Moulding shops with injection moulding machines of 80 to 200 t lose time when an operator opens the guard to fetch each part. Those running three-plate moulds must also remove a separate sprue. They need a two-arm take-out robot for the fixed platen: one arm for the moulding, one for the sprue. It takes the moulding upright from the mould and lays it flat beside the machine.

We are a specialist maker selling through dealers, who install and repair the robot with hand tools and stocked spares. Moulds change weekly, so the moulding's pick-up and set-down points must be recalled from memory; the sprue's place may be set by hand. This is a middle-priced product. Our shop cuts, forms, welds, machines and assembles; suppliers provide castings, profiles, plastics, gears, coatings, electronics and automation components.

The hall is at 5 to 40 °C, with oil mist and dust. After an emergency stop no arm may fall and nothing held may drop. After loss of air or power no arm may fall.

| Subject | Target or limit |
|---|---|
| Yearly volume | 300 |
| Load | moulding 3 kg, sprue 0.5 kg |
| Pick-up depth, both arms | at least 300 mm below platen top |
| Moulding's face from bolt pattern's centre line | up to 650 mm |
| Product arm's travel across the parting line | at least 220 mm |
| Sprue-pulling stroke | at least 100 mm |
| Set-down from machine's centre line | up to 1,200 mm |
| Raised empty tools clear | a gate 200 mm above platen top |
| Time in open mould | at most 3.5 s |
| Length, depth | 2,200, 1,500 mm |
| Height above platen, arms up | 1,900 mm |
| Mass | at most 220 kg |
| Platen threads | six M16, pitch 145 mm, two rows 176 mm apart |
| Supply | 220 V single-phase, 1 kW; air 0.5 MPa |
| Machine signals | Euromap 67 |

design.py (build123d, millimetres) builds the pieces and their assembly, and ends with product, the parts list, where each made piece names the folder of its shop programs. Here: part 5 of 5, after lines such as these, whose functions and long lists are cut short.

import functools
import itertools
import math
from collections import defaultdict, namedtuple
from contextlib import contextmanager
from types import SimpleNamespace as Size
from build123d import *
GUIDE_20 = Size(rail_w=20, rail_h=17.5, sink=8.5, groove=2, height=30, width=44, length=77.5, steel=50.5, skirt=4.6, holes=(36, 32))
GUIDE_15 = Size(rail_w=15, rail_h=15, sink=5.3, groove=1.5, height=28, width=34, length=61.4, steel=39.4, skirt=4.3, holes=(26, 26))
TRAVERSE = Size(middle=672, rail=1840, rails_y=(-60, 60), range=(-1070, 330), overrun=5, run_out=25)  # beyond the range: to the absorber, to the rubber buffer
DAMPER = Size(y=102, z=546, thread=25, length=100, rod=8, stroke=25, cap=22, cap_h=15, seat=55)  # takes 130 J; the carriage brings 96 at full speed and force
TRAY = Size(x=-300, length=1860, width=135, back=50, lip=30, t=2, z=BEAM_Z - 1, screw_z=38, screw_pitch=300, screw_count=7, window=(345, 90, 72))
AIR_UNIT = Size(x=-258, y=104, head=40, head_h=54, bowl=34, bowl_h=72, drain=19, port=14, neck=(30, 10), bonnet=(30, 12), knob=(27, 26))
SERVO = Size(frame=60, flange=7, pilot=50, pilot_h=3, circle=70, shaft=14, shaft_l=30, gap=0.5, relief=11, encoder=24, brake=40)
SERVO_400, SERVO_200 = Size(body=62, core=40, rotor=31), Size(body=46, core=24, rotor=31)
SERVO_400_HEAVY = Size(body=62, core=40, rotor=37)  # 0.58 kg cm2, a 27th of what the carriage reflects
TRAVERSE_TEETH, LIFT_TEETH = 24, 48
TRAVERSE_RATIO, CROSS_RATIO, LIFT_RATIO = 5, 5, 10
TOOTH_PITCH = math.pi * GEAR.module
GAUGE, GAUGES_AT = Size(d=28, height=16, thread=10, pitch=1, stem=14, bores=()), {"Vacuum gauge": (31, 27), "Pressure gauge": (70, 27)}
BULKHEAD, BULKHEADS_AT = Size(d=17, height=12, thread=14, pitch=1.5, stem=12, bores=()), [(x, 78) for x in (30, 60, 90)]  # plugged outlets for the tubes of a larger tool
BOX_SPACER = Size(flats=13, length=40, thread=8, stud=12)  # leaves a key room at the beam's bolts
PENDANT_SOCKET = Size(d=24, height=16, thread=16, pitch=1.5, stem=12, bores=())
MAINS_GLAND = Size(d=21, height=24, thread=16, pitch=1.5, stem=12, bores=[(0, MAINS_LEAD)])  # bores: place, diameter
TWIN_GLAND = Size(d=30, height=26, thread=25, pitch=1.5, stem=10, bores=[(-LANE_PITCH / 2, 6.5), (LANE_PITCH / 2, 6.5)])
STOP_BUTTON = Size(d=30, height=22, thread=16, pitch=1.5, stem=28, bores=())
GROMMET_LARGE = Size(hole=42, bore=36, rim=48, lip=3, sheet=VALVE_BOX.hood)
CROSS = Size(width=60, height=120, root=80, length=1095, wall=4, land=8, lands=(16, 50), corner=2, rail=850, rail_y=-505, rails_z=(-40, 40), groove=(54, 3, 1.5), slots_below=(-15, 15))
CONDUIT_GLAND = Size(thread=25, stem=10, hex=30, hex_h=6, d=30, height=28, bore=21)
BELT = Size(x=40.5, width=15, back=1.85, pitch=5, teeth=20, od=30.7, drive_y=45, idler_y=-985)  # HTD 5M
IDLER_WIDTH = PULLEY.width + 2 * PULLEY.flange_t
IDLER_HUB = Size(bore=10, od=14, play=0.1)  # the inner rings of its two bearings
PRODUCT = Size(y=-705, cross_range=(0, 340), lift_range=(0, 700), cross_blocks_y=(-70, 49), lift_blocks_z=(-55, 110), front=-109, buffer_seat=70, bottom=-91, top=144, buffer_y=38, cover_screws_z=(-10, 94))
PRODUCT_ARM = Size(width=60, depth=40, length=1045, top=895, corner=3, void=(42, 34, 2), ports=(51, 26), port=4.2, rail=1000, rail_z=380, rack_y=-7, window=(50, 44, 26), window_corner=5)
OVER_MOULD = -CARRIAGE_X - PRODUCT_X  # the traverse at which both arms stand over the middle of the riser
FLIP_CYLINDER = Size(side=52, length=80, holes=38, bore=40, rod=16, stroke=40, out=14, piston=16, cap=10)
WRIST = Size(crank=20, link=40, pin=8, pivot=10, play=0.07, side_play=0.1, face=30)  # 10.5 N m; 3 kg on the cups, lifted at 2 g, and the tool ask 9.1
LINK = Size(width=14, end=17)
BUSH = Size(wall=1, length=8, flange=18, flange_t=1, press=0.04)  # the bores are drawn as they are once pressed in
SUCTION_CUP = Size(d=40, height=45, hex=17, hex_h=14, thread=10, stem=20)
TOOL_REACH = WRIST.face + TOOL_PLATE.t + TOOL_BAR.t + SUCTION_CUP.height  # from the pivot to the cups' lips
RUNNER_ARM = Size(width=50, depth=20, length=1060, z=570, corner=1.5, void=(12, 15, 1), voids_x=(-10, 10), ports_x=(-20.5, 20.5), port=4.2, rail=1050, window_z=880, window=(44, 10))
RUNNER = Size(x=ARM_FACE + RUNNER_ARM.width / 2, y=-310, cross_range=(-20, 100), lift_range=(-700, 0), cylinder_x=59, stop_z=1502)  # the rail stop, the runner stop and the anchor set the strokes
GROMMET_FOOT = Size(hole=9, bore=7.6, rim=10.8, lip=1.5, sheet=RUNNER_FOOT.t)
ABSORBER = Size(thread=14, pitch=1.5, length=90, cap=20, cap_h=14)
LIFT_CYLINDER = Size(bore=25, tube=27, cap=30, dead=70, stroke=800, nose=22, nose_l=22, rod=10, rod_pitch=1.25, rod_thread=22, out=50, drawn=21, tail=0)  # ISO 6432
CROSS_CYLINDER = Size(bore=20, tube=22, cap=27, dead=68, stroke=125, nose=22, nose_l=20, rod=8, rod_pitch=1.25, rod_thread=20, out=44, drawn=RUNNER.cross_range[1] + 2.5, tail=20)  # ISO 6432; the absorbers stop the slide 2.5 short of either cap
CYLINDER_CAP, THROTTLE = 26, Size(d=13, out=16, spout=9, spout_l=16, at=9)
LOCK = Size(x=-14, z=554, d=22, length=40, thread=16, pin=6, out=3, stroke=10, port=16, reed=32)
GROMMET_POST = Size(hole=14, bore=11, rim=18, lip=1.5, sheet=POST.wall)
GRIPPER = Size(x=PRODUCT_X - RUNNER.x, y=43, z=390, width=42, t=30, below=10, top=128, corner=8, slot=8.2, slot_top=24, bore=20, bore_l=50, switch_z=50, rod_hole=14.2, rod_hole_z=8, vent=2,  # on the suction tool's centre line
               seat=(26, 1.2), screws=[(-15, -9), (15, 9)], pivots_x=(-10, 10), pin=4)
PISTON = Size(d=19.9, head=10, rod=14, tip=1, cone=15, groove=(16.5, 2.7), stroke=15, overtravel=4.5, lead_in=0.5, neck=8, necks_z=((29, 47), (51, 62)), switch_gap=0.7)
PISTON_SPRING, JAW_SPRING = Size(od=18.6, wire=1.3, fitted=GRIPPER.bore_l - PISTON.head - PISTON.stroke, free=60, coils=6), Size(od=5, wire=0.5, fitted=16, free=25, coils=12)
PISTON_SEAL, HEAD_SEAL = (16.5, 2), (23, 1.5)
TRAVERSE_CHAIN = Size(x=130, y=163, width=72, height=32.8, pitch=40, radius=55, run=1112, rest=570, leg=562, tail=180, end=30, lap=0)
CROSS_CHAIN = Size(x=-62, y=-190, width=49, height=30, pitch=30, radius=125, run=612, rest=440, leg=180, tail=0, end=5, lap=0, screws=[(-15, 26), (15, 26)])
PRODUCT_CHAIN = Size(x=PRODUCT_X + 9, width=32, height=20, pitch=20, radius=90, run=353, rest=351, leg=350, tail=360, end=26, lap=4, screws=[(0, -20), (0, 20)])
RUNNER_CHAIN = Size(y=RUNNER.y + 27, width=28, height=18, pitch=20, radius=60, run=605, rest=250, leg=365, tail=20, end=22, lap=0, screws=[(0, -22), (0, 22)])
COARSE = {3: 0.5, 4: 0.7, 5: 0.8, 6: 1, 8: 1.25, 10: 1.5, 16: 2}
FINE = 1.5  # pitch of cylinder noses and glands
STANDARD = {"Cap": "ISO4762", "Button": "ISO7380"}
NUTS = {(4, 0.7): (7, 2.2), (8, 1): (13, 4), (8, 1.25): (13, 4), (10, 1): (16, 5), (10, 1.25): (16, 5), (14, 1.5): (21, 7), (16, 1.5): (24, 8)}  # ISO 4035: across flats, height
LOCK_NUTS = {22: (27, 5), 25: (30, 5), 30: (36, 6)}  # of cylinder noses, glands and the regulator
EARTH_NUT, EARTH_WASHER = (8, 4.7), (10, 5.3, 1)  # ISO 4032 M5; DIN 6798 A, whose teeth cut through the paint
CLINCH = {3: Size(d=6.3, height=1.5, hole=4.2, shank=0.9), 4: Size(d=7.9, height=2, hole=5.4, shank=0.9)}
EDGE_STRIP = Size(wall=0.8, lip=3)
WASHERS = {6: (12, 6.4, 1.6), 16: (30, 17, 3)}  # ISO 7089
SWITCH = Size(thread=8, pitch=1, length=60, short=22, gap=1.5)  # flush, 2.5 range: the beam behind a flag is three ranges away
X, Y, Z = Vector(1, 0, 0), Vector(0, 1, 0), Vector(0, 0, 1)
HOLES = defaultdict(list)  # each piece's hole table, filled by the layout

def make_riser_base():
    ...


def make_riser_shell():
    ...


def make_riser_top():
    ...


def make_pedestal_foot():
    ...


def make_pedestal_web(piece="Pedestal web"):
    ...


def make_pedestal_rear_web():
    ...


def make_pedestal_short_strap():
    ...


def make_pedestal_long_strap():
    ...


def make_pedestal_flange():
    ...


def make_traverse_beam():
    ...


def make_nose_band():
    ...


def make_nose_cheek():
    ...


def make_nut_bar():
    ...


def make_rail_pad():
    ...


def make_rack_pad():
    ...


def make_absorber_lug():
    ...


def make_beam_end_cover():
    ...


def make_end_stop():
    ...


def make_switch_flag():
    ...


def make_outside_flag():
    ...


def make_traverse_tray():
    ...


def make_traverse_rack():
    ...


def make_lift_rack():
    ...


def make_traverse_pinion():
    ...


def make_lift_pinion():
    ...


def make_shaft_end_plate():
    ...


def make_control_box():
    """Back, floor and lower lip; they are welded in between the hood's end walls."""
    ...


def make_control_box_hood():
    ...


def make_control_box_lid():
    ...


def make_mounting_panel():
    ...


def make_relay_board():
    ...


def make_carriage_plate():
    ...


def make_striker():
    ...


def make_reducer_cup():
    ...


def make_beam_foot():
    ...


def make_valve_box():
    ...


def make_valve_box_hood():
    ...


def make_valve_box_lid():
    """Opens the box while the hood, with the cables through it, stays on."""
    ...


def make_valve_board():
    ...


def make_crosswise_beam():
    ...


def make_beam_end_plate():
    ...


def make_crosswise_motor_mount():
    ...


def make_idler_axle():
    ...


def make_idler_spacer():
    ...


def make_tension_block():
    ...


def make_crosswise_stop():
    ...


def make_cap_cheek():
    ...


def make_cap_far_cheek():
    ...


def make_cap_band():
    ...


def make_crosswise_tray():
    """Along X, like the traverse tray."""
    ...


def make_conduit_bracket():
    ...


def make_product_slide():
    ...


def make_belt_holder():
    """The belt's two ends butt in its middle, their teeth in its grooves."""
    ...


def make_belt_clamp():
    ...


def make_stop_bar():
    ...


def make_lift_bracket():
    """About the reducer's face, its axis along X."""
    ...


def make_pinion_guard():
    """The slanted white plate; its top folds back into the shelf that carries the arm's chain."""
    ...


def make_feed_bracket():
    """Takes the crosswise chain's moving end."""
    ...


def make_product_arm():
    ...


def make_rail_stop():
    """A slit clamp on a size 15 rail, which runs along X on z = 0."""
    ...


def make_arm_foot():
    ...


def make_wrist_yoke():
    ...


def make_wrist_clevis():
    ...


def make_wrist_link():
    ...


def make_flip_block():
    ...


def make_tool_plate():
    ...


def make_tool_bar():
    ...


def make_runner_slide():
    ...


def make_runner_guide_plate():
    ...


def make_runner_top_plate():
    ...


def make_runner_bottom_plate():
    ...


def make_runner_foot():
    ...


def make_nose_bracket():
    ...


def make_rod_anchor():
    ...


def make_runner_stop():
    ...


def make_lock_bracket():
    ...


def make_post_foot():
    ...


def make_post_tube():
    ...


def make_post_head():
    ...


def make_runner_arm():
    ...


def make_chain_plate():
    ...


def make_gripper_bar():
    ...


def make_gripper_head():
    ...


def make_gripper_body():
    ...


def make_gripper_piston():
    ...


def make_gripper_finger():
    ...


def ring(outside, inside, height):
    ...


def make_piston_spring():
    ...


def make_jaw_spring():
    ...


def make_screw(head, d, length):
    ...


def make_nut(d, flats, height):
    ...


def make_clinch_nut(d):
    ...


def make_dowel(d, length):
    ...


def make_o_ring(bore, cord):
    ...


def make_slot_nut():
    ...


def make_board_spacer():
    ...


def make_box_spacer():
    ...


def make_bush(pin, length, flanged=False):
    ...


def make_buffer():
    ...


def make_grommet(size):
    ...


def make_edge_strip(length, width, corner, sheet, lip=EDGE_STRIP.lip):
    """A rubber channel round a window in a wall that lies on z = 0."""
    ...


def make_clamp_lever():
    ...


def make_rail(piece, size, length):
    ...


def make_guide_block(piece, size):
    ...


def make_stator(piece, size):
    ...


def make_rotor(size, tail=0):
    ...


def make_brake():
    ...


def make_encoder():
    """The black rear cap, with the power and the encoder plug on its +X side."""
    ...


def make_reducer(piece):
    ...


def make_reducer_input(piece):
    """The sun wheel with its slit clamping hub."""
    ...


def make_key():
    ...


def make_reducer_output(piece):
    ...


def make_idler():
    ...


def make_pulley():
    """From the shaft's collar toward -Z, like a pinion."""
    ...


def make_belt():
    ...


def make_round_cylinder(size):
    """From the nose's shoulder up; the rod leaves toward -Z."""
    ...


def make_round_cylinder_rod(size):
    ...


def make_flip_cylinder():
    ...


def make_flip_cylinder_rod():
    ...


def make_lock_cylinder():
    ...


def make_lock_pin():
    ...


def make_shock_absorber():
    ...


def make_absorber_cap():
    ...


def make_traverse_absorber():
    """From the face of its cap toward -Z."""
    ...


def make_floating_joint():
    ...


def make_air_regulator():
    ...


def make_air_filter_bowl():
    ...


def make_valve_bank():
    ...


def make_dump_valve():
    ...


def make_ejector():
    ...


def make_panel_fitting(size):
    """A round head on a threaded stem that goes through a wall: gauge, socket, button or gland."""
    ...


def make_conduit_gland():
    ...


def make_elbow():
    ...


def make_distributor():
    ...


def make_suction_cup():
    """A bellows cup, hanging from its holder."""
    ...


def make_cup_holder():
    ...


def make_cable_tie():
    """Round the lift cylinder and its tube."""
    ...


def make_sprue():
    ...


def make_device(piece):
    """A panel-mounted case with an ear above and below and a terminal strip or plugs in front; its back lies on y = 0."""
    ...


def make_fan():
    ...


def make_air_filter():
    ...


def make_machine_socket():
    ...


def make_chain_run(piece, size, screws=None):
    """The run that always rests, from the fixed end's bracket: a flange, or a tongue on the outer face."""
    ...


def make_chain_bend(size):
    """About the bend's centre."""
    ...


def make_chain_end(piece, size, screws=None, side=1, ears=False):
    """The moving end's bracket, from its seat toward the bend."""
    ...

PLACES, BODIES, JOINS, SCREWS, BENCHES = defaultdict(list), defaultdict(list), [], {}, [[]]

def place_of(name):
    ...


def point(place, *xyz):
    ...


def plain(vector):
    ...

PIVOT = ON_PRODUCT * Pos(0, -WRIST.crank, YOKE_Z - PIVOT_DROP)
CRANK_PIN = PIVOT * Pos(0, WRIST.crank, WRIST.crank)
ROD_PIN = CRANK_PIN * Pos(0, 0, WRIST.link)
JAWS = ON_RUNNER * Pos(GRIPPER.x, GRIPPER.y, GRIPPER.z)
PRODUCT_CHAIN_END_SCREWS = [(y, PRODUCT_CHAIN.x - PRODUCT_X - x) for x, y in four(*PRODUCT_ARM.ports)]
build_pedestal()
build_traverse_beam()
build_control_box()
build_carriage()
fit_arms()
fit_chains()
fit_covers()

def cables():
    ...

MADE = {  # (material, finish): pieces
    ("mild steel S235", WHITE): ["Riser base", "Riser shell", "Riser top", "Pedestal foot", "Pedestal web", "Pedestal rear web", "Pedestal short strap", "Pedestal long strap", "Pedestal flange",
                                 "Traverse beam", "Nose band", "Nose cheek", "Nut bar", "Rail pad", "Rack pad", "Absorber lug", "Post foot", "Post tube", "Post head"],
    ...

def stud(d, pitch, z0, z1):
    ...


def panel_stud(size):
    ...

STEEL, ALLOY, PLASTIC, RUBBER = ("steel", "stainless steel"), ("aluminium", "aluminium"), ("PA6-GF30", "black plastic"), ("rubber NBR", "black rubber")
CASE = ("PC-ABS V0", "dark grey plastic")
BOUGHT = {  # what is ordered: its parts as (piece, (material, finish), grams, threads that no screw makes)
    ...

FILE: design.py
    "hydraulic shock absorber M14x1.5 with polyurethane cap":
        [("Shock absorber", ("steel", "blackened steel"), 80, stud(ABSORBER.thread, ABSORBER.pitch, -ABSORBER.cap_h, -ABSORBER.cap_h - ABSORBER.length)), ("Absorber cap", ("TPU", "#b8623c plastic"), 5)],
    "hydraulic shock absorber M25x1.5, stroke 25, 130 J":
        [("Traverse absorber", ("steel", "blackened steel"), 340, stud(DAMPER.thread, FINE, -DAMPER.cap_h - DAMPER.stroke, -DAMPER.cap_h - DAMPER.stroke - DAMPER.length))],
    "air filter-regulator G1/4, 10 bar, with gauge and pressure switch": [("Air regulator", ("aluminium", "dark grey paint"), 210, stud(AIR_UNIT.bonnet[0], FINE, 0, AIR_UNIT.bonnet[1])), ("Air filter bowl", ALLOY, 70, stud(AIR_UNIT.neck[0], FINE, 0, AIR_UNIT.neck[1]))],
    "valve bank, seven 5/2 solenoid valves 24 V 2.5 W in two pressure zones, the last two with two coils each, with pilot check valves under the first two and the sixth": [("Valve bank", ALLOY, 1250)],
    "soft-start and dump valve G1/4, 3/2 normally closed, 24 V 2.5 W, with silencer and inlet tee": [("Dump valve", ALLOY, 300)],
    "vacuum ejector, nozzle 1.2, -85 kPa, with filter, vacuum switch, non-return valve and normally closed 24 V vent valve": [("Vacuum ejector", CASE, 110)],
    "vacuum gauge, 28 dial, M10x1": [("Vacuum gauge", ("brass", "black paint"), 30, panel_stud(GAUGE))],
    "pressure gauge, 28 dial, 1 MPa, M10x1": [("Pressure gauge", ("brass", "black paint"), 30, panel_stud(GAUGE))],
    "push-in bulkhead union M14x1.5 for 6 mm tube, with blanking plug": [("Bulkhead union", ("brass", "black paint"), 22, panel_stud(BULKHEAD))],
    "push-in vacuum distributor, one 6 in, four 4 out": [("Vacuum distributor", ("PBT-GF30", "#2a62b8 plastic"), 20)],
    "push-in elbow M5 for 4 mm tube": [("Push-in elbow", ("brass", "nickel"), 7, stud(5, COARSE[5], 0, -4))],
    "bellows suction cup 40 mm on an M10x1 holder": [("Suction cup", ("silicone", "#24407c rubber"), 9), ("Cup holder", ("brass", "nickel"), 32, stud(SUCTION_CUP.thread, 1, 0, SUCTION_CUP.stem))],
    "inductive proximity switch M8x1, flush, 24 V PNP, 2.5 mm range on any metal": [("Proximity switch", ("brass", "nickel"), 18, stud(SWITCH.thread, SWITCH.pitch, 0, SWITCH.length))],
    "inductive proximity switch M8x1, flush, short, 24 V PNP, 2 mm range": [("Jaw switch", ("brass", "nickel"), 8, stud(SWITCH.thread, SWITCH.pitch, 0, SWITCH.short))],
    "AC servo driver 400 W 220 V, 2.8 A, 9 A peak, with braking resistor and brake output": [("Servo driver", CASE, 800)],
    "three-axis motion controller 24 V 10 W, RS-485": [("Motion controller", CASE, 450)],
    "power supply 220 V to 24 V 3.2 A": [("Power supply", ALLOY, 300)],
    "circuit breaker, two poles, C10": [("Circuit breaker", ("PA6 V0", "white plastic"), 200)],
    "safety contactor 12 A, three poles, 24 V coil with diode, with mirror contact": [("Contactor", CASE, 230)],
    "safety relay 24 V 2 W, two channels with cross-fault detection, monitored reset, four force-guided contacts": [("Safety relay", CASE, 180)],
    "mains line filter 250 V 10 A": [("Line filter", STEEL, 140)],
    "bulkhead socket, 50 pins, Euromap 67": [("Machine socket", ("aluminium", "light grey paint"), 230)],
    "round socket M16, 12 pins, for the pendant": [("Pendant socket", ("brass", "nickel"), 25, panel_stud(PENDANT_SOCKET))],
    "cable gland M16x1.5 for a 9 mm lead": [("Mains gland", PLASTIC, 8, panel_stud(MAINS_GLAND))],
    "cable gland M25x1.5 with a seal for two leads of 3 to 6.5 mm": [("Twin gland", PLASTIC, 18, panel_stud(TWIN_GLAND))],
    "emergency stop button, 16 mm, two breaking contacts": [("Stop button", ("PA6 V0", "#c0281e plastic"), 22, panel_stud(STOP_BUTTON))],
    "conduit gland M25x1.5": [("Conduit gland", PLASTIC, 16, stud(CONDUIT_GLAND.thread, FINE, 0, -CONDUIT_GLAND.stem))],
    "rubber grommet for a 9 hole": [("Foot grommet", RUBBER, 0.4)],
    "rubber grommet for a 14 hole": [("Post grommet", RUBBER, 1)],
    "oval rubber grommet for a 44 x 10 slot": [("Runner arm grommet", RUBBER, 1)],
    "grommet strip for a 3 wall, 130 long": [("Product arm grommet", RUBBER, 2)],
    "grommet strip for a 2 wall, 295 long": [("Tray edge grommet", RUBBER, 3)],
    "fan 120 x 120 x 25, 24 V 4 W, 60 m3/h through its filters": [("Fan", ("PBT-GF30 V0", "black plastic"), 160)],
    "fan filter 120 x 120 with mat, IP54": [("Fan filter", ("ABS V0", "light grey plastic"), 60)],
    "toothed washer DIN 6798 A 5.3": [("Toothed washer", STEEL, 0.3)],
    "rubber grommet for a 42 hole": [("Large grommet", RUBBER, 7)],
    "hexagon spacer M3x8, male and female": [("Board spacer", ("brass", "brass"), 2, stud(3, COARSE[3], 0, -5))],
    "hexagon spacer M8x40, male and female": [("Box spacer", ("steel", "zinc steel"), 42, stud(BOX_SPACER.thread, COARSE[BOX_SPACER.thread], 0, -BOX_SPACER.stud))],
    "nylon cable tie 4 x 150": [("Cable tie", ("PA6", "black plastic"), 1)],
    "cable chain 28 x 67, radius 55, with end brackets": [("Traverse chain", PLASTIC, 550), ("Traverse chain bend", PLASTIC, 850), ("Traverse chain end", PLASTIC, 30)],
    "cable chain 25 x 44, radius 125, with end brackets": [("Crosswise chain", PLASTIC, 356), ("Crosswise chain bend", PLASTIC, 423), ("Crosswise chain end", PLASTIC, 15)],
    "cable chain 15 x 27, radius 90, with end brackets": [("Product chain", PLASTIC, 130), ("Product chain bend", PLASTIC, 230), ("Product chain end", PLASTIC, 12)],
    "cable chain 13 x 23, radius 60, with end brackets": [("Runner chain", PLASTIC, 70), ("Runner chain bend", PLASTIC, 150), ("Runner chain end", PLASTIC, 8)],
    **{f"lock nut M{d}x{FINE}, {flats} across flats": [(f"Lock nut M{d}x{FINE}", ("brass", "nickel"), 12, [stud(d, FINE, 0, height)[0] | {"male": False}])] for d, (flats, height) in LOCK_NUTS.items()},
    "sprue of the moulding": [("Sprue", ("PP", "black plastic"), 4)],
}


def tapped(piece):
    return [{"male": False, "d": b.d, "pitch": b.pitch, "from": b.at, "to": plain(Vector(b.at) + Vector(b.way) * b.depth)} for b in HOLES[piece] if b.pitch]


def pieces():
    listed = {piece: {"folder": piece.lower().replace(" ", "_"), "material": material, "finish": finish, "threads": tapped(piece)} for (material, finish), names in MADE.items() for piece in names}
    listed |= {piece: {"folder": piece.lower().replace(" ", "_"), "material": "FR4", "finish": "green plastic"} for piece in ("Relay board", "Valve board")}
    for name, parts in BOUGHT.items():
        for piece, (material, finish), grams, *male in parts:
            listed[piece] = {"bought": name, "material": material, "finish": finish, "grams": grams, "threads": tapped(piece) + sum(male, [])}
    listed["Sprue"]["prop"] = True  # it comes from the mould and isn't bought
    listed |= {piece: {"bought": f"{STANDARD[head]} M{d}x{length}", "finish": "blackened steel"} for piece, (head, d, length) in SCREWS.items()}
    listed |= {f"Thin nut M{d}x{pitch}": {"bought": f"ISO4035 M{d}" + f"x{pitch}" * (pitch != COARSE.get(d))} for d, pitch in NUTS}
    listed |= {"Earth stud": {"bought": "ISO7380 M5x12"}, "Earth nut": {"bought": "ISO4032 M5"}}
    listed |= {f"Clinch nut M{d}": {"bought": f"CLINCH M{d}"} for d in CLINCH}
    listed |= {f"Washer M{d}": {"bought": f"ISO7089 M{d}"} for d in WASHERS}
    listed |= {piece: {"bought": "ISO2338 " + piece.split()[1]} for piece in PLACES if piece.startswith("Dowel")}  # ordered hardened, as ISO 8734 of the same sizes
    return listed | {"Piston seal": {"bought": "ORING {}x{}".format(*PISTON_SEAL)}, "Head seal": {"bought": "ORING {}x{}".format(*HEAD_SEAL)}}


# ---------------------------------------------------------------- motion
def joint(name, kind, on, moves, place, axis, span=None, **more):
    return {"name": name, "type": kind, "on": on, "moves": moves, "at": plain((place_of(place) if isinstance(place, str) else place).position), "axis": plain(axis), **({"range": span} if span else {}), **more}


def halved(span):
    return [end / 2 for end in span]


def joints():
    return [
        joint("traverse", "slide", "frame", "carriage", "Guide block 20-1", X, TRAVERSE.range),
        joint("runner crosswise", "slide", "carriage", "runner slide", "Guide block 15-1", Y, RUNNER.cross_range),
        joint("runner vertical", "slide", "runner slide", "runner arm", "Guide block 15-5", Z, RUNNER.lift_range),
        joint("product crosswise", "slide", "carriage", "product slide", "Guide block 15-7", Y, PRODUCT.cross_range, after={"runner crosswise": RUNNER.cross_range[1]}),  # beyond 220 only while the runner slide's reed switch is on
        joint("product vertical", "slide", "product slide", "product arm", "Guide block 15-11", Z, PRODUCT.lift_range),
        joint("wrist flip", "hinge", "product arm", "tool", PIVOT, -X, (0, 90), after={"product vertical": 100}),  # clear of the set-down level
        joint("flip rod", "slide", "product arm", "flip rod", "Flip cylinder-1", Z, (-FLIP_CYLINDER.stroke, 0)),
        joint("flip link", "hinge", "flip rod", "flip link", ROD_PIN, X),
        joint("grip", "slide", "runner arm", "gripper piston", "Piston seal-1", Z, (-PISTON.overtravel, PISTON.stroke)),  # 0 on the sprue; below that, shut on nothing
        joint("right finger", "hinge", "runner arm", "right finger", "Gripper finger-1", -Y, (-5, 17)),
        joint("left finger", "hinge", "runner arm", "left finger", "Gripper finger-2", Y, (-5, 17)),
        joint("drop lock", "slide", "runner slide", "lock pin", "Lock pin-1", -Y, (0, LOCK.stroke)),
        joint("traverse pinion", "hinge", "carriage", "traverse wheel", "Reducer output-2", Z),
        joint("traverse rotor", "hinge", "carriage", "traverse rotor", "Traverse servo rotor-1", Z),
        joint("crosswise pulley", "hinge", "carriage", "crosswise wheel", "Reducer output-1", X),
        joint("crosswise rotor", "hinge", "carriage", "crosswise rotor", "Crosswise servo rotor-1", X),
        joint("idler", "hinge", "carriage", "idler", "Idler-1", X),
        joint("lift pinion", "hinge", "product slide", "lift wheel", "Lift reducer output-1", X),
        joint("lift rotor", "hinge", "product slide", "lift rotor", "Lift servo rotor-1", X),
        joint("traverse chain", "slide", "frame", "traverse chain bend", "Traverse chain-1", X, halved(TRAVERSE.range)),
        joint("crosswise chain", "slide", "carriage", "crosswise chain bend", "Crosswise chain-1", Y, halved(PRODUCT.cross_range)),
        joint("product chain", "slide", "product slide", "product chain bend", "Product chain-1", Z, halved(PRODUCT.lift_range)),
        joint("runner chain", "slide", "runner slide", "runner chain bend", "Runner chain-1", Z, halved(RUNNER.lift_range)),
    ]


def couples():
    return [
        {"follows": "traverse pinion", "drive": "traverse", "ratio": -360 / (TRAVERSE_TEETH * TOOTH_PITCH), "between": ["Traverse pinion-1", "Traverse rack-1"]},
        {"follows": "traverse rotor", "drive": "traverse pinion", "ratio": TRAVERSE_RATIO, "between": ["Reducer input-2", "Reducer output-2"], "unit": True},
        {"follows": "crosswise pulley", "drive": "product crosswise", "ratio": -360 / (BELT.teeth * BELT.pitch), "between": ["Drive pulley-1", "Belt holder-1"], "belt": "Timing belt-1"},  # the holder is no wheel: it grips the belt's upper run
        {"follows": "idler", "drive": "crosswise pulley", "between": ["Idler-1", "Drive pulley-1"], "belt": "Timing belt-1"},
        {"follows": "crosswise rotor", "drive": "crosswise pulley", "ratio": CROSS_RATIO, "between": ["Reducer input-1", "Reducer output-1"], "unit": True},
        {"follows": "lift pinion", "drive": "product vertical", "ratio": 360 / (LIFT_TEETH * TOOTH_PITCH), "between": ["Lift pinion-1", "Lift rack-1"]},
        {"follows": "lift rotor", "drive": "lift pinion", "ratio": LIFT_RATIO, "between": ["Lift reducer input-1", "Lift reducer output-1"], "unit": True},
        *[{"follows": f"{name} chain", "drive": axis, "ratio": 0.5, "between": [f"{name.capitalize()} chain bend-1", f"{name.capitalize()} chain end-1"]} for name, axis in  # a chain's own links roll its bend along at half the speed
          (("traverse", "traverse"), ("crosswise", "product crosswise"), ("product", "product vertical"), ("runner", "runner vertical"))],
    ]


def copies(piece, shape):
    return [place * shape for place in PLACES[piece]]


if __name__ == "__main__":
    assembly = Compound(children=[
        place_of("Riser base-1") * make_riser_base(),  # Riser base-1
        *copies("Riser shell", make_riser_shell()),  # Riser shell
        place_of("Riser top-1") * make_riser_top(),  # Riser top-1
        place_of("Pedestal foot-1") * make_pedestal_foot(),  # Pedestal foot-1
        place_of("Pedestal rear web-1") * make_pedestal_rear_web(),  # Pedestal rear web-1
        place_of("Pedestal short strap-1") * make_pedestal_short_strap(),  # Pedestal short strap-1
        place_of("Pedestal long strap-1") * make_pedestal_long_strap(),  # Pedestal long strap-1
        place_of("Pedestal web-1") * make_pedestal_web(),  # Pedestal web-1
        place_of("Pedestal flange-1") * make_pedestal_flange(),  # Pedestal flange-1
        *copies("Washer M16", ring(*WASHERS[16])),  # Washer M16
        place_of("Traverse beam-1") * make_traverse_beam(),  # Traverse beam-1
        place_of("Nose band-1") * make_nose_band(),  # Nose band-1
        *copies("Nose cheek", make_nose_cheek()),  # Nose cheek
        *copies("Rail pad", make_rail_pad()),  # Rail pad
        place_of("Rack pad-1") * make_rack_pad(),  # Rack pad-1
        *copies("Absorber lug", make_absorber_lug()),  # Absorber lug
        *copies("Nut bar", make_nut_bar()),  # Nut bar

        *copies("Traverse rail", make_rail("Traverse rail", GUIDE_20, TRAVERSE.rail)),  # Traverse rail
        place_of("Traverse rack-1") * make_traverse_rack(),  # Traverse rack-1
        *copies("Switch flag", make_switch_flag()),  # Switch flag
        place_of("Outside flag-1") * make_outside_flag(),  # Outside flag-1
        place_of("Traverse tray-1") * make_traverse_tray(),  # Traverse tray-1
        place_of("Air regulator-1") * make_air_regulator(),  # Air regulator-1
        place_of("Air filter bowl-1") * make_air_filter_bowl(),  # Air filter bowl-1
        place_of("Lock nut M30x1.5-1") * make_nut(30, *LOCK_NUTS[30]),  # Lock nut M30x1.5-1
        place_of("Tray edge grommet-1") * make_edge_strip(*TRAY.window[1:], 4 * TRAY.t, TRAY.t),  # Tray edge grommet-1
        *copies("Box spacer", make_box_spacer()),  # Box spacer
        place_of("Control box-1") * make_control_box(),  # Control box-1
        place_of("Control box hood-1") * make_control_box_hood(),  # Control box hood-1
        place_of("Mounting panel-1") * make_mounting_panel(),  # Mounting panel-1
        *copies("Servo driver", make_device("Servo driver")),  # Servo driver
        place_of("Motion controller-1") * make_device("Motion controller"),  # Motion controller-1
        place_of("Power supply-1") * make_device("Power supply"),  # Power supply-1
        place_of("Circuit breaker-1") * make_device("Circuit breaker"),  # Circuit breaker-1
        *copies("Safety relay", make_device("Safety relay")),  # Safety relay
        *copies("Contactor", make_device("Contactor")),  # Contactor
        place_of("Line filter-1") * make_device("Line filter"),  # Line filter-1
        *copies("Board spacer", make_board_spacer()),  # Board spacer
        place_of("Relay board-1") * make_relay_board(),  # Relay board-1
        *copies("Twin gland", make_panel_fitting(TWIN_GLAND)),  # Twin gland
        place_of("Machine socket-1") * make_machine_socket(),  # Machine socket-1
        *copies("Clinch nut M4", make_clinch_nut(4)),  # Clinch nut M4
        place_of("Pendant socket-1") * make_panel_fitting(PENDANT_SOCKET),  # Pendant socket-1
        *copies("Thin nut M16x1.5", make_nut(16, *NUTS[16, 1.5])),  # Thin nut M16x1.5
        place_of("Mains gland-1") * make_panel_fitting(MAINS_GLAND),  # Mains gland-1
        place_of("Stop button-1") * make_panel_fitting(STOP_BUTTON),  # Stop button-1
        place_of("Fan-1") * make_fan(),  # Fan-1
        *copies("Fan filter", make_air_filter()),  # Fan filter
        *copies("Earth stud", make_screw("Button", 5, 12)),  # Earth stud
        *copies("Toothed washer", ring(*EARTH_WASHER)),  # Toothed washer
        *copies("Earth nut", make_nut(5, *EARTH_NUT)),  # Earth nut
        place_of("Control box lid-1") * make_control_box_lid(),  # Control box lid-1
        place_of("Carriage plate-1") * make_carriage_plate(),  # Carriage plate-1
        *copies("Guide block 20", make_guide_block("Guide block 20", GUIDE_20)),  # Guide block 20
        *copies("Proximity switch", make_dowel(SWITCH.thread, SWITCH.length)),  # Proximity switch
        *copies("Thin nut M8x1", make_nut(8, *NUTS[8, 1])),  # Thin nut M8x1
        *copies("Dowel 6x20", make_dowel(6, 20)),  # Dowel 6x20
        *copies("Dowel 8x70", make_dowel(8, 70)),  # Dowel 8x70
        place_of("Beam foot-1") * make_beam_foot(),  # Beam foot-1
        place_of("Valve box-1") * make_valve_box(),  # Valve box-1
        place_of("Crosswise beam-1") * make_crosswise_beam(),  # Crosswise beam-1
        *copies("Crosswise rail", make_rail("Crosswise rail", GUIDE_15, CROSS.rail)),  # Crosswise rail
        *copies("Slot nut", make_slot_nut()),  # Slot nut
        place_of("Crosswise motor mount-1") * make_crosswise_motor_mount(),  # Crosswise motor mount-1
        *copies("Reducer housing", make_reducer("Reducer housing")),  # Reducer housing
        *copies("Reducer input", make_reducer_input("Reducer input")),  # Reducer input
        *copies("Reducer output", make_reducer_output("Reducer output")),  # Reducer output
        *copies("Parallel key", make_key()),  # Parallel key
        place_of("Drive pulley-1") * make_pulley(),  # Drive pulley-1
        *copies("Shaft end plate", make_shaft_end_plate()),  # Shaft end plate
        place_of("Crosswise servo stator-1") * make_stator("Crosswise servo stator", SERVO_200),  # Crosswise servo stator-1
        place_of("Crosswise servo rotor-1") * make_rotor(SERVO_200),  # Crosswise servo rotor-1
        place_of("Crosswise servo encoder-1") * make_encoder(),  # Crosswise servo encoder-1
        place_of("Reducer cup-1") * make_reducer_cup(),  # Reducer cup-1
        place_of("Traverse pinion-1") * make_traverse_pinion(),  # Traverse pinion-1
        place_of("Traverse servo stator-1") * make_stator("Traverse servo stator", SERVO_400_HEAVY),  # Traverse servo stator-1
        place_of("Traverse servo rotor-1") * make_rotor(SERVO_400_HEAVY),  # Traverse servo rotor-1
        place_of("Traverse servo encoder-1") * make_encoder(),  # Traverse servo encoder-1
        *copies("End stop", make_end_stop()),  # End stop
        *copies("Rubber buffer", make_buffer()),  # Rubber buffer
        place_of("Striker-1") * make_striker(),  # Striker-1
        *copies("Traverse absorber", make_traverse_absorber()),  # Traverse absorber
        place_of("Valve bank-1") * make_valve_bank(),  # Valve bank-1
        place_of("Dump valve-1") * make_dump_valve(),  # Dump valve-1
        place_of("Vacuum ejector-1") * make_ejector(),  # Vacuum ejector-1
        *copies("Clinch nut M3", make_clinch_nut(3)),  # Clinch nut M3
        place_of("Valve board-1") * make_valve_board(),  # Valve board-1
        place_of("Vacuum gauge-1") * make_panel_fitting(GAUGE),  # Vacuum gauge-1
        place_of("Pressure gauge-1") * make_panel_fitting(GAUGE),  # Pressure gauge-1
        *copies("Bulkhead union", make_panel_fitting(BULKHEAD)),  # Bulkhead union
        *copies("Thin nut M10x1", make_nut(10, *NUTS[10, 1])),  # Thin nut M10x1
        place_of("Runner slide-1") * make_runner_slide(),  # Runner slide-1
        *copies("Guide block 15", make_guide_block("Guide block 15", GUIDE_15)),  # Guide block 15
        place_of("Runner guide plate-1") * make_runner_guide_plate(),  # Runner guide plate-1
        place_of("Runner top plate-1") * make_runner_top_plate(),  # Runner top plate-1
        *copies("Shock absorber", make_shock_absorber()),  # Shock absorber
        *copies("Absorber cap", make_absorber_cap()),  # Absorber cap
        *copies("Thin nut M14x1.5", make_nut(14, *NUTS[14, 1.5])),  # Thin nut M14x1.5
        place_of("Runner bottom plate-1") * make_runner_bottom_plate(),  # Runner bottom plate-1
        place_of("Lock bracket-1") * make_lock_bracket(),  # Lock bracket-1
        place_of("Lock cylinder-1") * make_lock_cylinder(),  # Lock cylinder-1
        place_of("Lock pin-1") * make_lock_pin(),  # Lock pin-1
        place_of("Nose bracket-1") * make_nose_bracket(),  # Nose bracket-1
        place_of("Runner cross cylinder-1") * make_round_cylinder(CROSS_CYLINDER),  # Runner cross cylinder-1
        place_of("Runner cross cylinder rod-1") * make_round_cylinder_rod(CROSS_CYLINDER),  # Runner cross cylinder rod-1
        *copies("Lock nut M22x1.5", make_nut(22, *LOCK_NUTS[22])),  # Lock nut M22x1.5
        place_of("Thin nut M8x1.25-1") * make_nut(8, *NUTS[8, 1.25]),  # Thin nut M8x1.25-1
        place_of("Floating joint-1") * make_floating_joint(),  # Floating joint-1
        place_of("Post foot-1") * make_post_foot(),  # Post foot-1
        place_of("Post tube-1") * make_post_tube(),  # Post tube-1
        place_of("Post head-1") * make_post_head(),  # Post head-1
        place_of("Post grommet-1") * make_grommet(GROMMET_POST),  # Post grommet-1
        *copies("Conduit gland", make_conduit_gland()),  # Conduit gland
        *copies("Lock nut M25x1.5", make_nut(25, *LOCK_NUTS[25])),  # Lock nut M25x1.5
        place_of("Runner lift cylinder-1") * make_round_cylinder(LIFT_CYLINDER),  # Runner lift cylinder-1
        place_of("Runner lift cylinder rod-1") * make_round_cylinder_rod(LIFT_CYLINDER),  # Runner lift cylinder rod-1
        *copies("Cable tie", make_cable_tie()),  # Cable tie
        place_of("Runner arm-1") * make_runner_arm(),  # Runner arm-1
        place_of("Runner rail-1") * make_rail("Runner rail", GUIDE_15, RUNNER_ARM.rail),  # Runner rail-1
        *copies("Rail stop", make_rail_stop()),  # Rail stop
        place_of("Chain plate-1") * make_chain_plate(),  # Chain plate-1
        place_of("Runner arm grommet-1") * make_edge_strip(*RUNNER_ARM.window, 0, (RUNNER_ARM.depth - RUNNER_ARM.void[1]) / 2, EDGE_STRIP.wall),  # Runner arm grommet-1
        *copies("Thin nut M10x1.25", make_nut(10, *NUTS[10, 1.25])),  # Thin nut M10x1.25
        place_of("Runner foot-1") * make_runner_foot(),  # Runner foot-1
        place_of("Foot grommet-1") * make_grommet(GROMMET_FOOT),  # Foot grommet-1
        place_of("Gripper bar-1") * make_gripper_bar(),  # Gripper bar-1
        place_of("Gripper body-1") * make_gripper_body(),  # Gripper body-1
        place_of("Piston spring-1") * make_piston_spring(),  # Piston spring-1
        place_of("Gripper piston-1") * make_gripper_piston(),  # Gripper piston-1
        place_of("Piston seal-1") * make_o_ring(*PISTON_SEAL),  # Piston seal-1
        place_of("Head seal-1") * make_o_ring(*HEAD_SEAL),  # Head seal-1
        place_of("Gripper head-1") * make_gripper_head(),  # Gripper head-1
        place_of("Push-in elbow-1") * make_elbow(),  # Push-in elbow-1
        *copies("Gripper finger", make_gripper_finger()),  # Gripper finger
        place_of("Jaw spring-1") * make_jaw_spring(),  # Jaw spring-1
        *copies("Dowel 4x30", make_dowel(4, 30)),  # Dowel 4x30
        place_of("Jaw switch-1") * make_dowel(SWITCH.thread, SWITCH.short),  # Jaw switch-1
        place_of("Rod anchor-1") * make_rod_anchor(),  # Rod anchor-1
        place_of("Clamp lever-1") * make_clamp_lever(),  # Clamp lever-1
        place_of("Runner stop-1") * make_runner_stop(),  # Runner stop-1
        place_of("Product slide-1") * make_product_slide(),  # Product slide-1
        place_of("Belt holder-1") * make_belt_holder(),  # Belt holder-1
        place_of("Stop bar-1") * make_stop_bar(),  # Stop bar-1
        place_of("Product arm-1") * make_product_arm(),  # Product arm-1
        place_of("Product rail-1") * make_rail("Product rail", GUIDE_15, PRODUCT_ARM.rail),  # Product rail-1
        place_of("Lift rack-1") * make_lift_rack(),  # Lift rack-1
        place_of("Arm foot-1") * make_arm_foot(),  # Arm foot-1
        *copies("Dowel 10x60", make_dowel(10, 60)),  # Dowel 10x60
        place_of("Product arm grommet-1") * make_edge_strip(*PRODUCT_ARM.window[1:], PRODUCT_ARM.window_corner, (PRODUCT_ARM.depth - PRODUCT_ARM.void[1]) / 2),  # Product arm grommet-1
        place_of("Flip cylinder-1") * make_flip_cylinder(),  # Flip cylinder-1
        place_of("Flip cylinder rod-1") * make_flip_cylinder_rod(),  # Flip cylinder rod-1
        place_of("Wrist yoke-1") * make_wrist_yoke(),  # Wrist yoke-1
        *copies("Thin nut M4x0.7", make_nut(4, *NUTS[4, 0.7])),  # Thin nut M4x0.7
        *copies("Wrist bush", make_bush(WRIST.pivot, BUSH.length, flanged=True)),  # Wrist bush
        place_of("Wrist clevis-1") * make_wrist_clevis(),  # Wrist clevis-1
        place_of("Wrist link-1") * make_wrist_link(),  # Wrist link-1
        *copies("Link bush", make_bush(WRIST.pin, LINK.width)),  # Link bush
        *copies("Dowel 8x28", make_dowel(8, 28)),  # Dowel 8x28
        place_of("Flip block-1") * make_flip_block(),  # Flip block-1
        place_of("Dowel 8x45-1") * make_dowel(8, 45),  # Dowel 8x45-1
        place_of("Vacuum distributor-1") * make_distributor(),  # Vacuum distributor-1
        place_of("Tool plate-1") * make_tool_plate(),  # Tool plate-1
        *copies("Tool bar", make_tool_bar()),  # Tool bar
        *copies("Cup holder", make_cup_holder()),  # Cup holder
        *copies("Suction cup", make_suction_cup()),  # Suction cup
        place_of("Lift bracket-1") * make_lift_bracket(),  # Lift bracket-1
        place_of("Lift reducer housing-1") * make_reducer("Lift reducer housing"),  # Lift reducer housing-1
        place_of("Lift reducer input-1") * make_reducer_input("Lift reducer input"),  # Lift reducer input-1
        place_of("Lift reducer output-1") * make_reducer_output("Lift reducer output"),  # Lift reducer output-1
        place_of("Lift pinion-1") * make_lift_pinion(),  # Lift pinion-1
        place_of("Lift servo stator-1") * make_stator("Lift servo stator", SERVO_400),  # Lift servo stator-1
        place_of("Lift servo rotor-1") * make_rotor(SERVO_400, SERVO.brake),  # Lift servo rotor-1
        place_of("Lift servo encoder-1") * make_encoder(),  # Lift servo encoder-1
        place_of("Lift servo brake-1") * make_brake(),  # Lift servo brake-1
        place_of("Feed bracket-1") * make_feed_bracket(),  # Feed bracket-1
        place_of("Pinion guard-1") * make_pinion_guard(),  # Pinion guard-1
        place_of("Crosswise stop-1") * make_crosswise_stop(),  # Crosswise stop-1
        place_of("Tension block-1") * make_tension_block(),  # Tension block-1
        place_of("Idler-1") * make_idler(),  # Idler-1
        place_of("Idler hub-1") * ring(IDLER_HUB.od, IDLER_HUB.bore, IDLER_WIDTH),  # Idler hub-1
        place_of("Idler spacer-1") * make_idler_spacer(),  # Idler spacer-1
        place_of("Idler axle-1") * make_idler_axle(),  # Idler axle-1
        *copies("Washer M6", ring(*WASHERS[6])),  # Washer M6
        *copies("Beam end plate", make_beam_end_plate()),  # Beam end plate
        place_of("Timing belt-1") * make_belt(),  # Timing belt-1
        place_of("Belt clamp-1") * make_belt_clamp(),  # Belt clamp-1
        place_of("Crosswise tray-1") * make_crosswise_tray(),  # Crosswise tray-1
        place_of("Conduit bracket-1") * make_conduit_bracket(),  # Conduit bracket-1
        place_of("Traverse chain-1") * make_chain_run("Traverse chain", TRAVERSE_CHAIN),  # Traverse chain-1
        place_of("Traverse chain bend-1") * make_chain_bend(TRAVERSE_CHAIN),  # Traverse chain bend-1
        place_of("Traverse chain end-1") * make_chain_end("Traverse chain end", TRAVERSE_CHAIN, ears=True),  # Traverse chain end-1
        place_of("Crosswise chain-1") * make_chain_run("Crosswise chain", CROSS_CHAIN),  # Crosswise chain-1
        place_of("Crosswise chain bend-1") * make_chain_bend(CROSS_CHAIN),  # Crosswise chain bend-1
        place_of("Crosswise chain end-1") * make_chain_end("Crosswise chain end", CROSS_CHAIN, CROSS_CHAIN.screws),  # Crosswise chain end-1
        place_of("Product chain-1") * make_chain_run("Product chain", PRODUCT_CHAIN, PRODUCT_CHAIN.screws),  # Product chain-1
        place_of("Product chain bend-1") * make_chain_bend(PRODUCT_CHAIN),  # Product chain bend-1
        place_of("Product chain end-1") * make_chain_end("Product chain end", PRODUCT_CHAIN, PRODUCT_CHAIN_END_SCREWS),  # Product chain end-1
        place_of("Runner chain-1") * make_chain_run("Runner chain", RUNNER_CHAIN, RUNNER_CHAIN.screws),  # Runner chain-1
        place_of("Runner chain bend-1") * make_chain_bend(RUNNER_CHAIN),  # Runner chain bend-1
        place_of("Runner chain end-1") * make_chain_end("Runner chain end", RUNNER_CHAIN, side=-1),  # Runner chain end-1
        place_of("Valve box hood-1") * make_valve_box_hood(),  # Valve box hood-1
        place_of("Large grommet-1") * make_grommet(GROMMET_LARGE),  # Large grommet-1
        place_of("Valve box lid-1") * make_valve_box_lid(),  # Valve box lid-1
        place_of("Cap band-1") * make_cap_band(),  # Cap band-1
        place_of("Cap cheek-1") * make_cap_cheek(),  # Cap cheek-1
        place_of("Cap far cheek-1") * make_cap_far_cheek(),  # Cap far cheek-1
        place_of("Beam end cover-1") * make_beam_end_cover(),  # Beam end cover-1
        place_of("Sprue-1") * make_sprue(),  # Sprue-1
        *copies("Button screw M3x6 with nylon patch", make_screw("Button", 3, 6)),  # Button screw M3x6 with nylon patch
        *copies("Button screw M4x6 with nylon patch", make_screw("Button", 4, 6)),  # Button screw M4x6 with nylon patch
        *copies("Button screw M4x8 with nylon patch", make_screw("Button", 4, 8)),  # Button screw M4x8 with nylon patch
        *copies("Button screw M4x10 with nylon patch", make_screw("Button", 4, 10)),  # Button screw M4x10 with nylon patch
        *copies("Button screw M4x12 with nylon patch", make_screw("Button", 4, 12)),  # Button screw M4x12 with nylon patch
        *copies("Button screw M4x16 with nylon patch", make_screw("Button", 4, 16)),  # Button screw M4x16 with nylon patch
        *copies("Button screw M4x20 with nylon patch", make_screw("Button", 4, 20)),  # Button screw M4x20 with nylon patch
        *copies("Button screw M4x40 with nylon patch", make_screw("Button", 4, 40)),  # Button screw M4x40 with nylon patch
        *copies("Button screw M5x10 with nylon patch", make_screw("Button", 5, 10)),  # Button screw M5x10 with nylon patch
        *copies("Button screw M5x12 with nylon patch", make_screw("Button", 5, 12)),  # Button screw M5x12 with nylon patch
        *copies("Button screw M5x16 with nylon patch", make_screw("Button", 5, 16)),  # Button screw M5x16 with nylon patch
        *copies("Button screw M5x20 with nylon patch", make_screw("Button", 5, 20)),  # Button screw M5x20 with nylon patch
        *copies("Cap screw M4x14", make_screw("Cap", 4, 14)),  # Cap screw M4x14
        *copies("Cap screw M4x16", make_screw("Cap", 4, 16)),  # Cap screw M4x16
        *copies("Cap screw M4x25", make_screw("Cap", 4, 25)),  # Cap screw M4x25
        *copies("Cap screw M4x30", make_screw("Cap", 4, 30)),  # Cap screw M4x30
        *copies("Cap screw M4x40", make_screw("Cap", 4, 40)),  # Cap screw M4x40
        *copies("Cap screw M5x14", make_screw("Cap", 5, 14)),  # Cap screw M5x14
        *copies("Cap screw M5x16", make_screw("Cap", 5, 16)),  # Cap screw M5x16
        *copies("Cap screw M5x20", make_screw("Cap", 5, 20)),  # Cap screw M5x20
        *copies("Cap screw M5x30", make_screw("Cap", 5, 30)),  # Cap screw M5x30
        *copies("Cap screw M5x100", make_screw("Cap", 5, 100)),  # Cap screw M5x100
        *copies("Cap screw M6x16", make_screw("Cap", 6, 16)),  # Cap screw M6x16
        *copies("Cap screw M6x20", make_screw("Cap", 6, 20)),  # Cap screw M6x20
        *copies("Cap screw M6x25", make_screw("Cap", 6, 25)),  # Cap screw M6x25
        *copies("Cap screw M6x35", make_screw("Cap", 6, 35)),  # Cap screw M6x35
        *copies("Cap screw M8x16", make_screw("Cap", 8, 16)),  # Cap screw M8x16
        place_of("Cap screw M8x20-1") * make_screw("Cap", 8, 20),  # Cap screw M8x20-1
        *copies("Cap screw M8x35", make_screw("Cap", 8, 35)),  # Cap screw M8x35
        *copies("Cap screw M8x60", make_screw("Cap", 8, 60)),  # Cap screw M8x60
        *copies("Cap screw M10x30", make_screw("Cap", 10, 30)),  # Cap screw M10x30
        *copies("Cap screw M16x35", make_screw("Cap", 16, 35)),  # Cap screw M16x35
    ])

    cups = plain(point(PIVOT, 0, 0, -TOOL_REACH))  # between the four cups' lips, where the moulding hangs
    (runner_out, runner_in), strip = RUNNER.cross_range, 220
    product = {
        "name": "Injection moulding take-out robot with product arm and runner arm",
        "yearly": 300,
        "pieces": pieces(),
        "bodies": BODIES,
        "joins": JOINS,
        "joints": joints(),
        "couples": couples(),
        "loops": [{"between": ["flip link", "tool"], "at": plain(CRANK_PIN.position), "axis": plain(X)}],
        "followers": [{"joint": f"{side} finger", "between": [f"Gripper finger-{number}", "Gripper piston-1"], "toward": 1} for number, side in enumerate(("right", "left"), 1)],
        "springs": [
            {"copy": "Piston spring-1", "from": ["runner arm", plain(place_of("Piston spring-1").position)], "to": ["gripper piston", plain(point(place_of("Piston spring-1"), 0, 0, PISTON_SPRING.fitted))]},
            {"copy": "Jaw spring-1", "from": ["left finger", plain(place_of("Jaw spring-1").position)], "to": ["right finger", plain(point(place_of("Jaw spring-1"), 0, 0, JAW_SPRING.fitted))]},
        ],
        "stops": [{"joint": "runner vertical", "at": RUNNER.lift_range[0], "between": ["Rail stop-1", "Absorber cap-1"]},
                  {"joint": "runner vertical", "at": 0, "between": ["Runner foot-1", "Absorber cap-2"]},
                  {"joint": "runner crosswise", "at": runner_in, "between": ["Runner top plate-1", "Absorber cap-3"]},
                  {"joint": "runner crosswise", "at": runner_out, "between": ["Runner top plate-1", "Absorber cap-4"]},
                  {"joint": "wrist flip", "at": 90, "between": ["Tool plate-1", "Cap screw M4x30-1"]}],  # the servo axes' absorbers and buffers stand 5 beyond their ranges
        # Servos: motor torque x ratio x 0.95 over the wheel's radius, three times that at peak. Cylinders: the rod side at 0.5 MPa, and at 0.6 MPa;
        # the lock less its spring, the gripper on its whole piston less the seal's friction (its spring takes 33 N of that on the sprue).
        "drives": [
            {"joint": "traverse", "by": ["Traverse servo stator-1", "Traverse servo rotor-1"], "rated": 250, "peak": 750, "speed": 1500},
            {"joint": "product crosswise", "by": ["Crosswise servo stator-1", "Crosswise servo rotor-1"], "rated": 190, "peak": 570, "speed": 1000},
            {"joint": "product vertical", "by": ["Lift servo stator-1", "Lift servo rotor-1"], "rated": 250, "peak": 750, "speed": 1500, "brake": True},
            {"joint": "wrist flip", "by": ["Flip cylinder-1", "Flip cylinder rod-1"], "rated": 10.5, "peak": 12.6, "speed": 200},
            {"joint": "runner crosswise", "by": ["Runner cross cylinder rod-1", "Runner cross cylinder-1"], "rated": 130, "peak": 158, "speed": 500},
            {"joint": "runner vertical", "by": ["Runner lift cylinder-1", "Runner lift cylinder rod-1"], "rated": 205, "peak": 247, "speed": 1000},
            {"joint": "grip", "by": ["Gripper body-1", "Gripper piston-1"], "rated": 145, "peak": 175, "speed": 120},
            {"joint": "drop lock", "by": ["Lock cylinder-1", "Lock pin-1"], "rated": 30, "peak": 38, "speed": 100},
        ],
        "tools": [{"on": "Tool plate-1", "at": cups, "payload_kg": 3},
                  {"on": "Gripper finger-1", "at": plain(place_of("Sprue-1").position), "payload_kg": 0.5}],
        # Supply rails
        #   220 V, 10 A: mains lead, gland, circuit breaker, line filter. Its earth core has a stud of its own in the control box, with wires on to the lid and the pedestal.
        #   220 V to the drives, 1 kW: from the filter through both contactors in series to the three servo drivers (2.8 A out, 9 A peak each), on three cores of 1.5 mm2.
        #   24 V, 3.2 A: from the power supply to the controller (0.4 A), the fan (0.2 A), the safety relays with the contactors' coils (0.5 A), the relay board (0.1 A), the brake (0.3 A) and the valve board (0.5 A).
        #   Safe 24 V, 0.7 A: from the relay board through the third poles of both contactors, and on by the interlock lead to the dump valve and the common of valves 1 to 5.
        #   Air, 0.5 MPa: filter-regulator, 8 mm tube in the traverse chain, the tee at the dump valve. Valves 1 to 5 lie behind the dump valve; valves 6 and 7 stay live, so that nothing is dropped.
        # Drivers and inputs
        #   Crosswise, traverse and lift servo: drivers 1, 2 and 3, each with a power lead of 0.75 mm2 and an encoder lead in the traverse chain.
        #     The lift's two go on through the crosswise chain; its brake hangs on driver 3's brake output, by a pair in the power lead.
        #   Valves 1 to 7 (wrist flip, runner vertical, runner crosswise, drop lock, spare, grip, ejector): the valve board's outputs; it takes 24 V and RS-485 by the bus lead.
        #     Valves 6 and 7 have an output for each of their two coils and stay as set without current. The ejector's vent valve has an output too, by the vacuum switch's lead.
        #   Descent, product up, runner up and gripper switches, the reed switches of wrist, runner crosswise and drop lock, and the vacuum switch: the valve board's inputs.
        #     The reed switches' plugs are JST PH and all others JST XH; on this board, plugs that fit each other's sockets have the same supply pins.
        #   Product up, runner up, outside and overrun switches: straight on through the interlock lead to the relay board. Overrun goes from there to the controller's limit input, which stops the traverse.
        #   Air pressure switch: an input of the controller.
        # Stop circuit, two channels throughout
        #   Safety relay 1 watches the stop buttons of control box and pendant; two of its contacts stop the moulding machine, two go to relay 2. The pendant is plugged in
        #   Safety relay 2 watches the moulding machine's stop and its guard. Behind both relays hang the two contactors; their mirror contacts lie in the loop of the pendant's reset button.
        #   When they drop, the servos lose their mains and the brake falls in; the dump valve vents wrist, runner arm, runner slide and drop lock, and pilot check valves keep wrist and runner arm from falling.
        # Moulding machine, Euromap 67, by relay board and machine socket
        #   In: mould open, mould closed, ejector back, ejector forward, automatic, reject. Out: enable mould closing, operation with robot, enable ejector back, enable ejector forward.
        #   Mould area free: three force-guided relays that the switches work directly close it when both arms are up or the carriage is outside; the controller only reads them back.
        "cables": cables(),
        "order": BENCHES[0],
        "show": [  # one take-out cycle
            {"move": {"product vertical": 700}, "seconds": 0.7},
            {"move": {"traverse": OVER_MOULD, "wrist flip": 90, "product crosswise": strip, "runner crosswise": runner_out}, "seconds": 1.3},
            {"move": {"product vertical": 0, "runner vertical": -700, "grip": PISTON.stroke}, "seconds": 0.9},
            {"move": {"product crosswise": 0, "runner crosswise": runner_in}, "seconds": 0.52},
            {"move": {"grip": 0}, "seconds": 0.2},
            {"move": {"product crosswise": strip, "runner crosswise": runner_out}, "seconds": 0.52},
            {"move": {"product vertical": 700, "runner vertical": 0}, "seconds": 0.9},
            {"move": {"traverse": 0, "wrist flip": 0, "product crosswise": 0}, "seconds": 1.3},
            {"move": {"product vertical": 0}, "seconds": 0.7},
        ],
        "stands": False,
        "mounted": ["Riser base-1"],  # on the fixed platen
        "spec": {
            "grams": 197000,
            "volts": 220,
            "watts": 1000,
            "flows": [{"of": "air", "bar": 5, "in": plain(point(place_of("Push-in elbow-1"), THROTTLE.spout_l - 2, 0, THROTTLE.spout_l)), "out": plain(point(JAWS, 0, 0, GRIPPER.top - PISTON.stroke / 2)), "bore": 2}],
            "loads": [{"on": "Tool plate-1", "newtons": 90, "way": plain(-Z), "at": cups},  # the payload, lifted at 2 g: with the tool level,
                      {"on": "Tool plate-1", "newtons": 90, "way": plain(Y), "at": cups}],  # and flipped upright
        },
    }
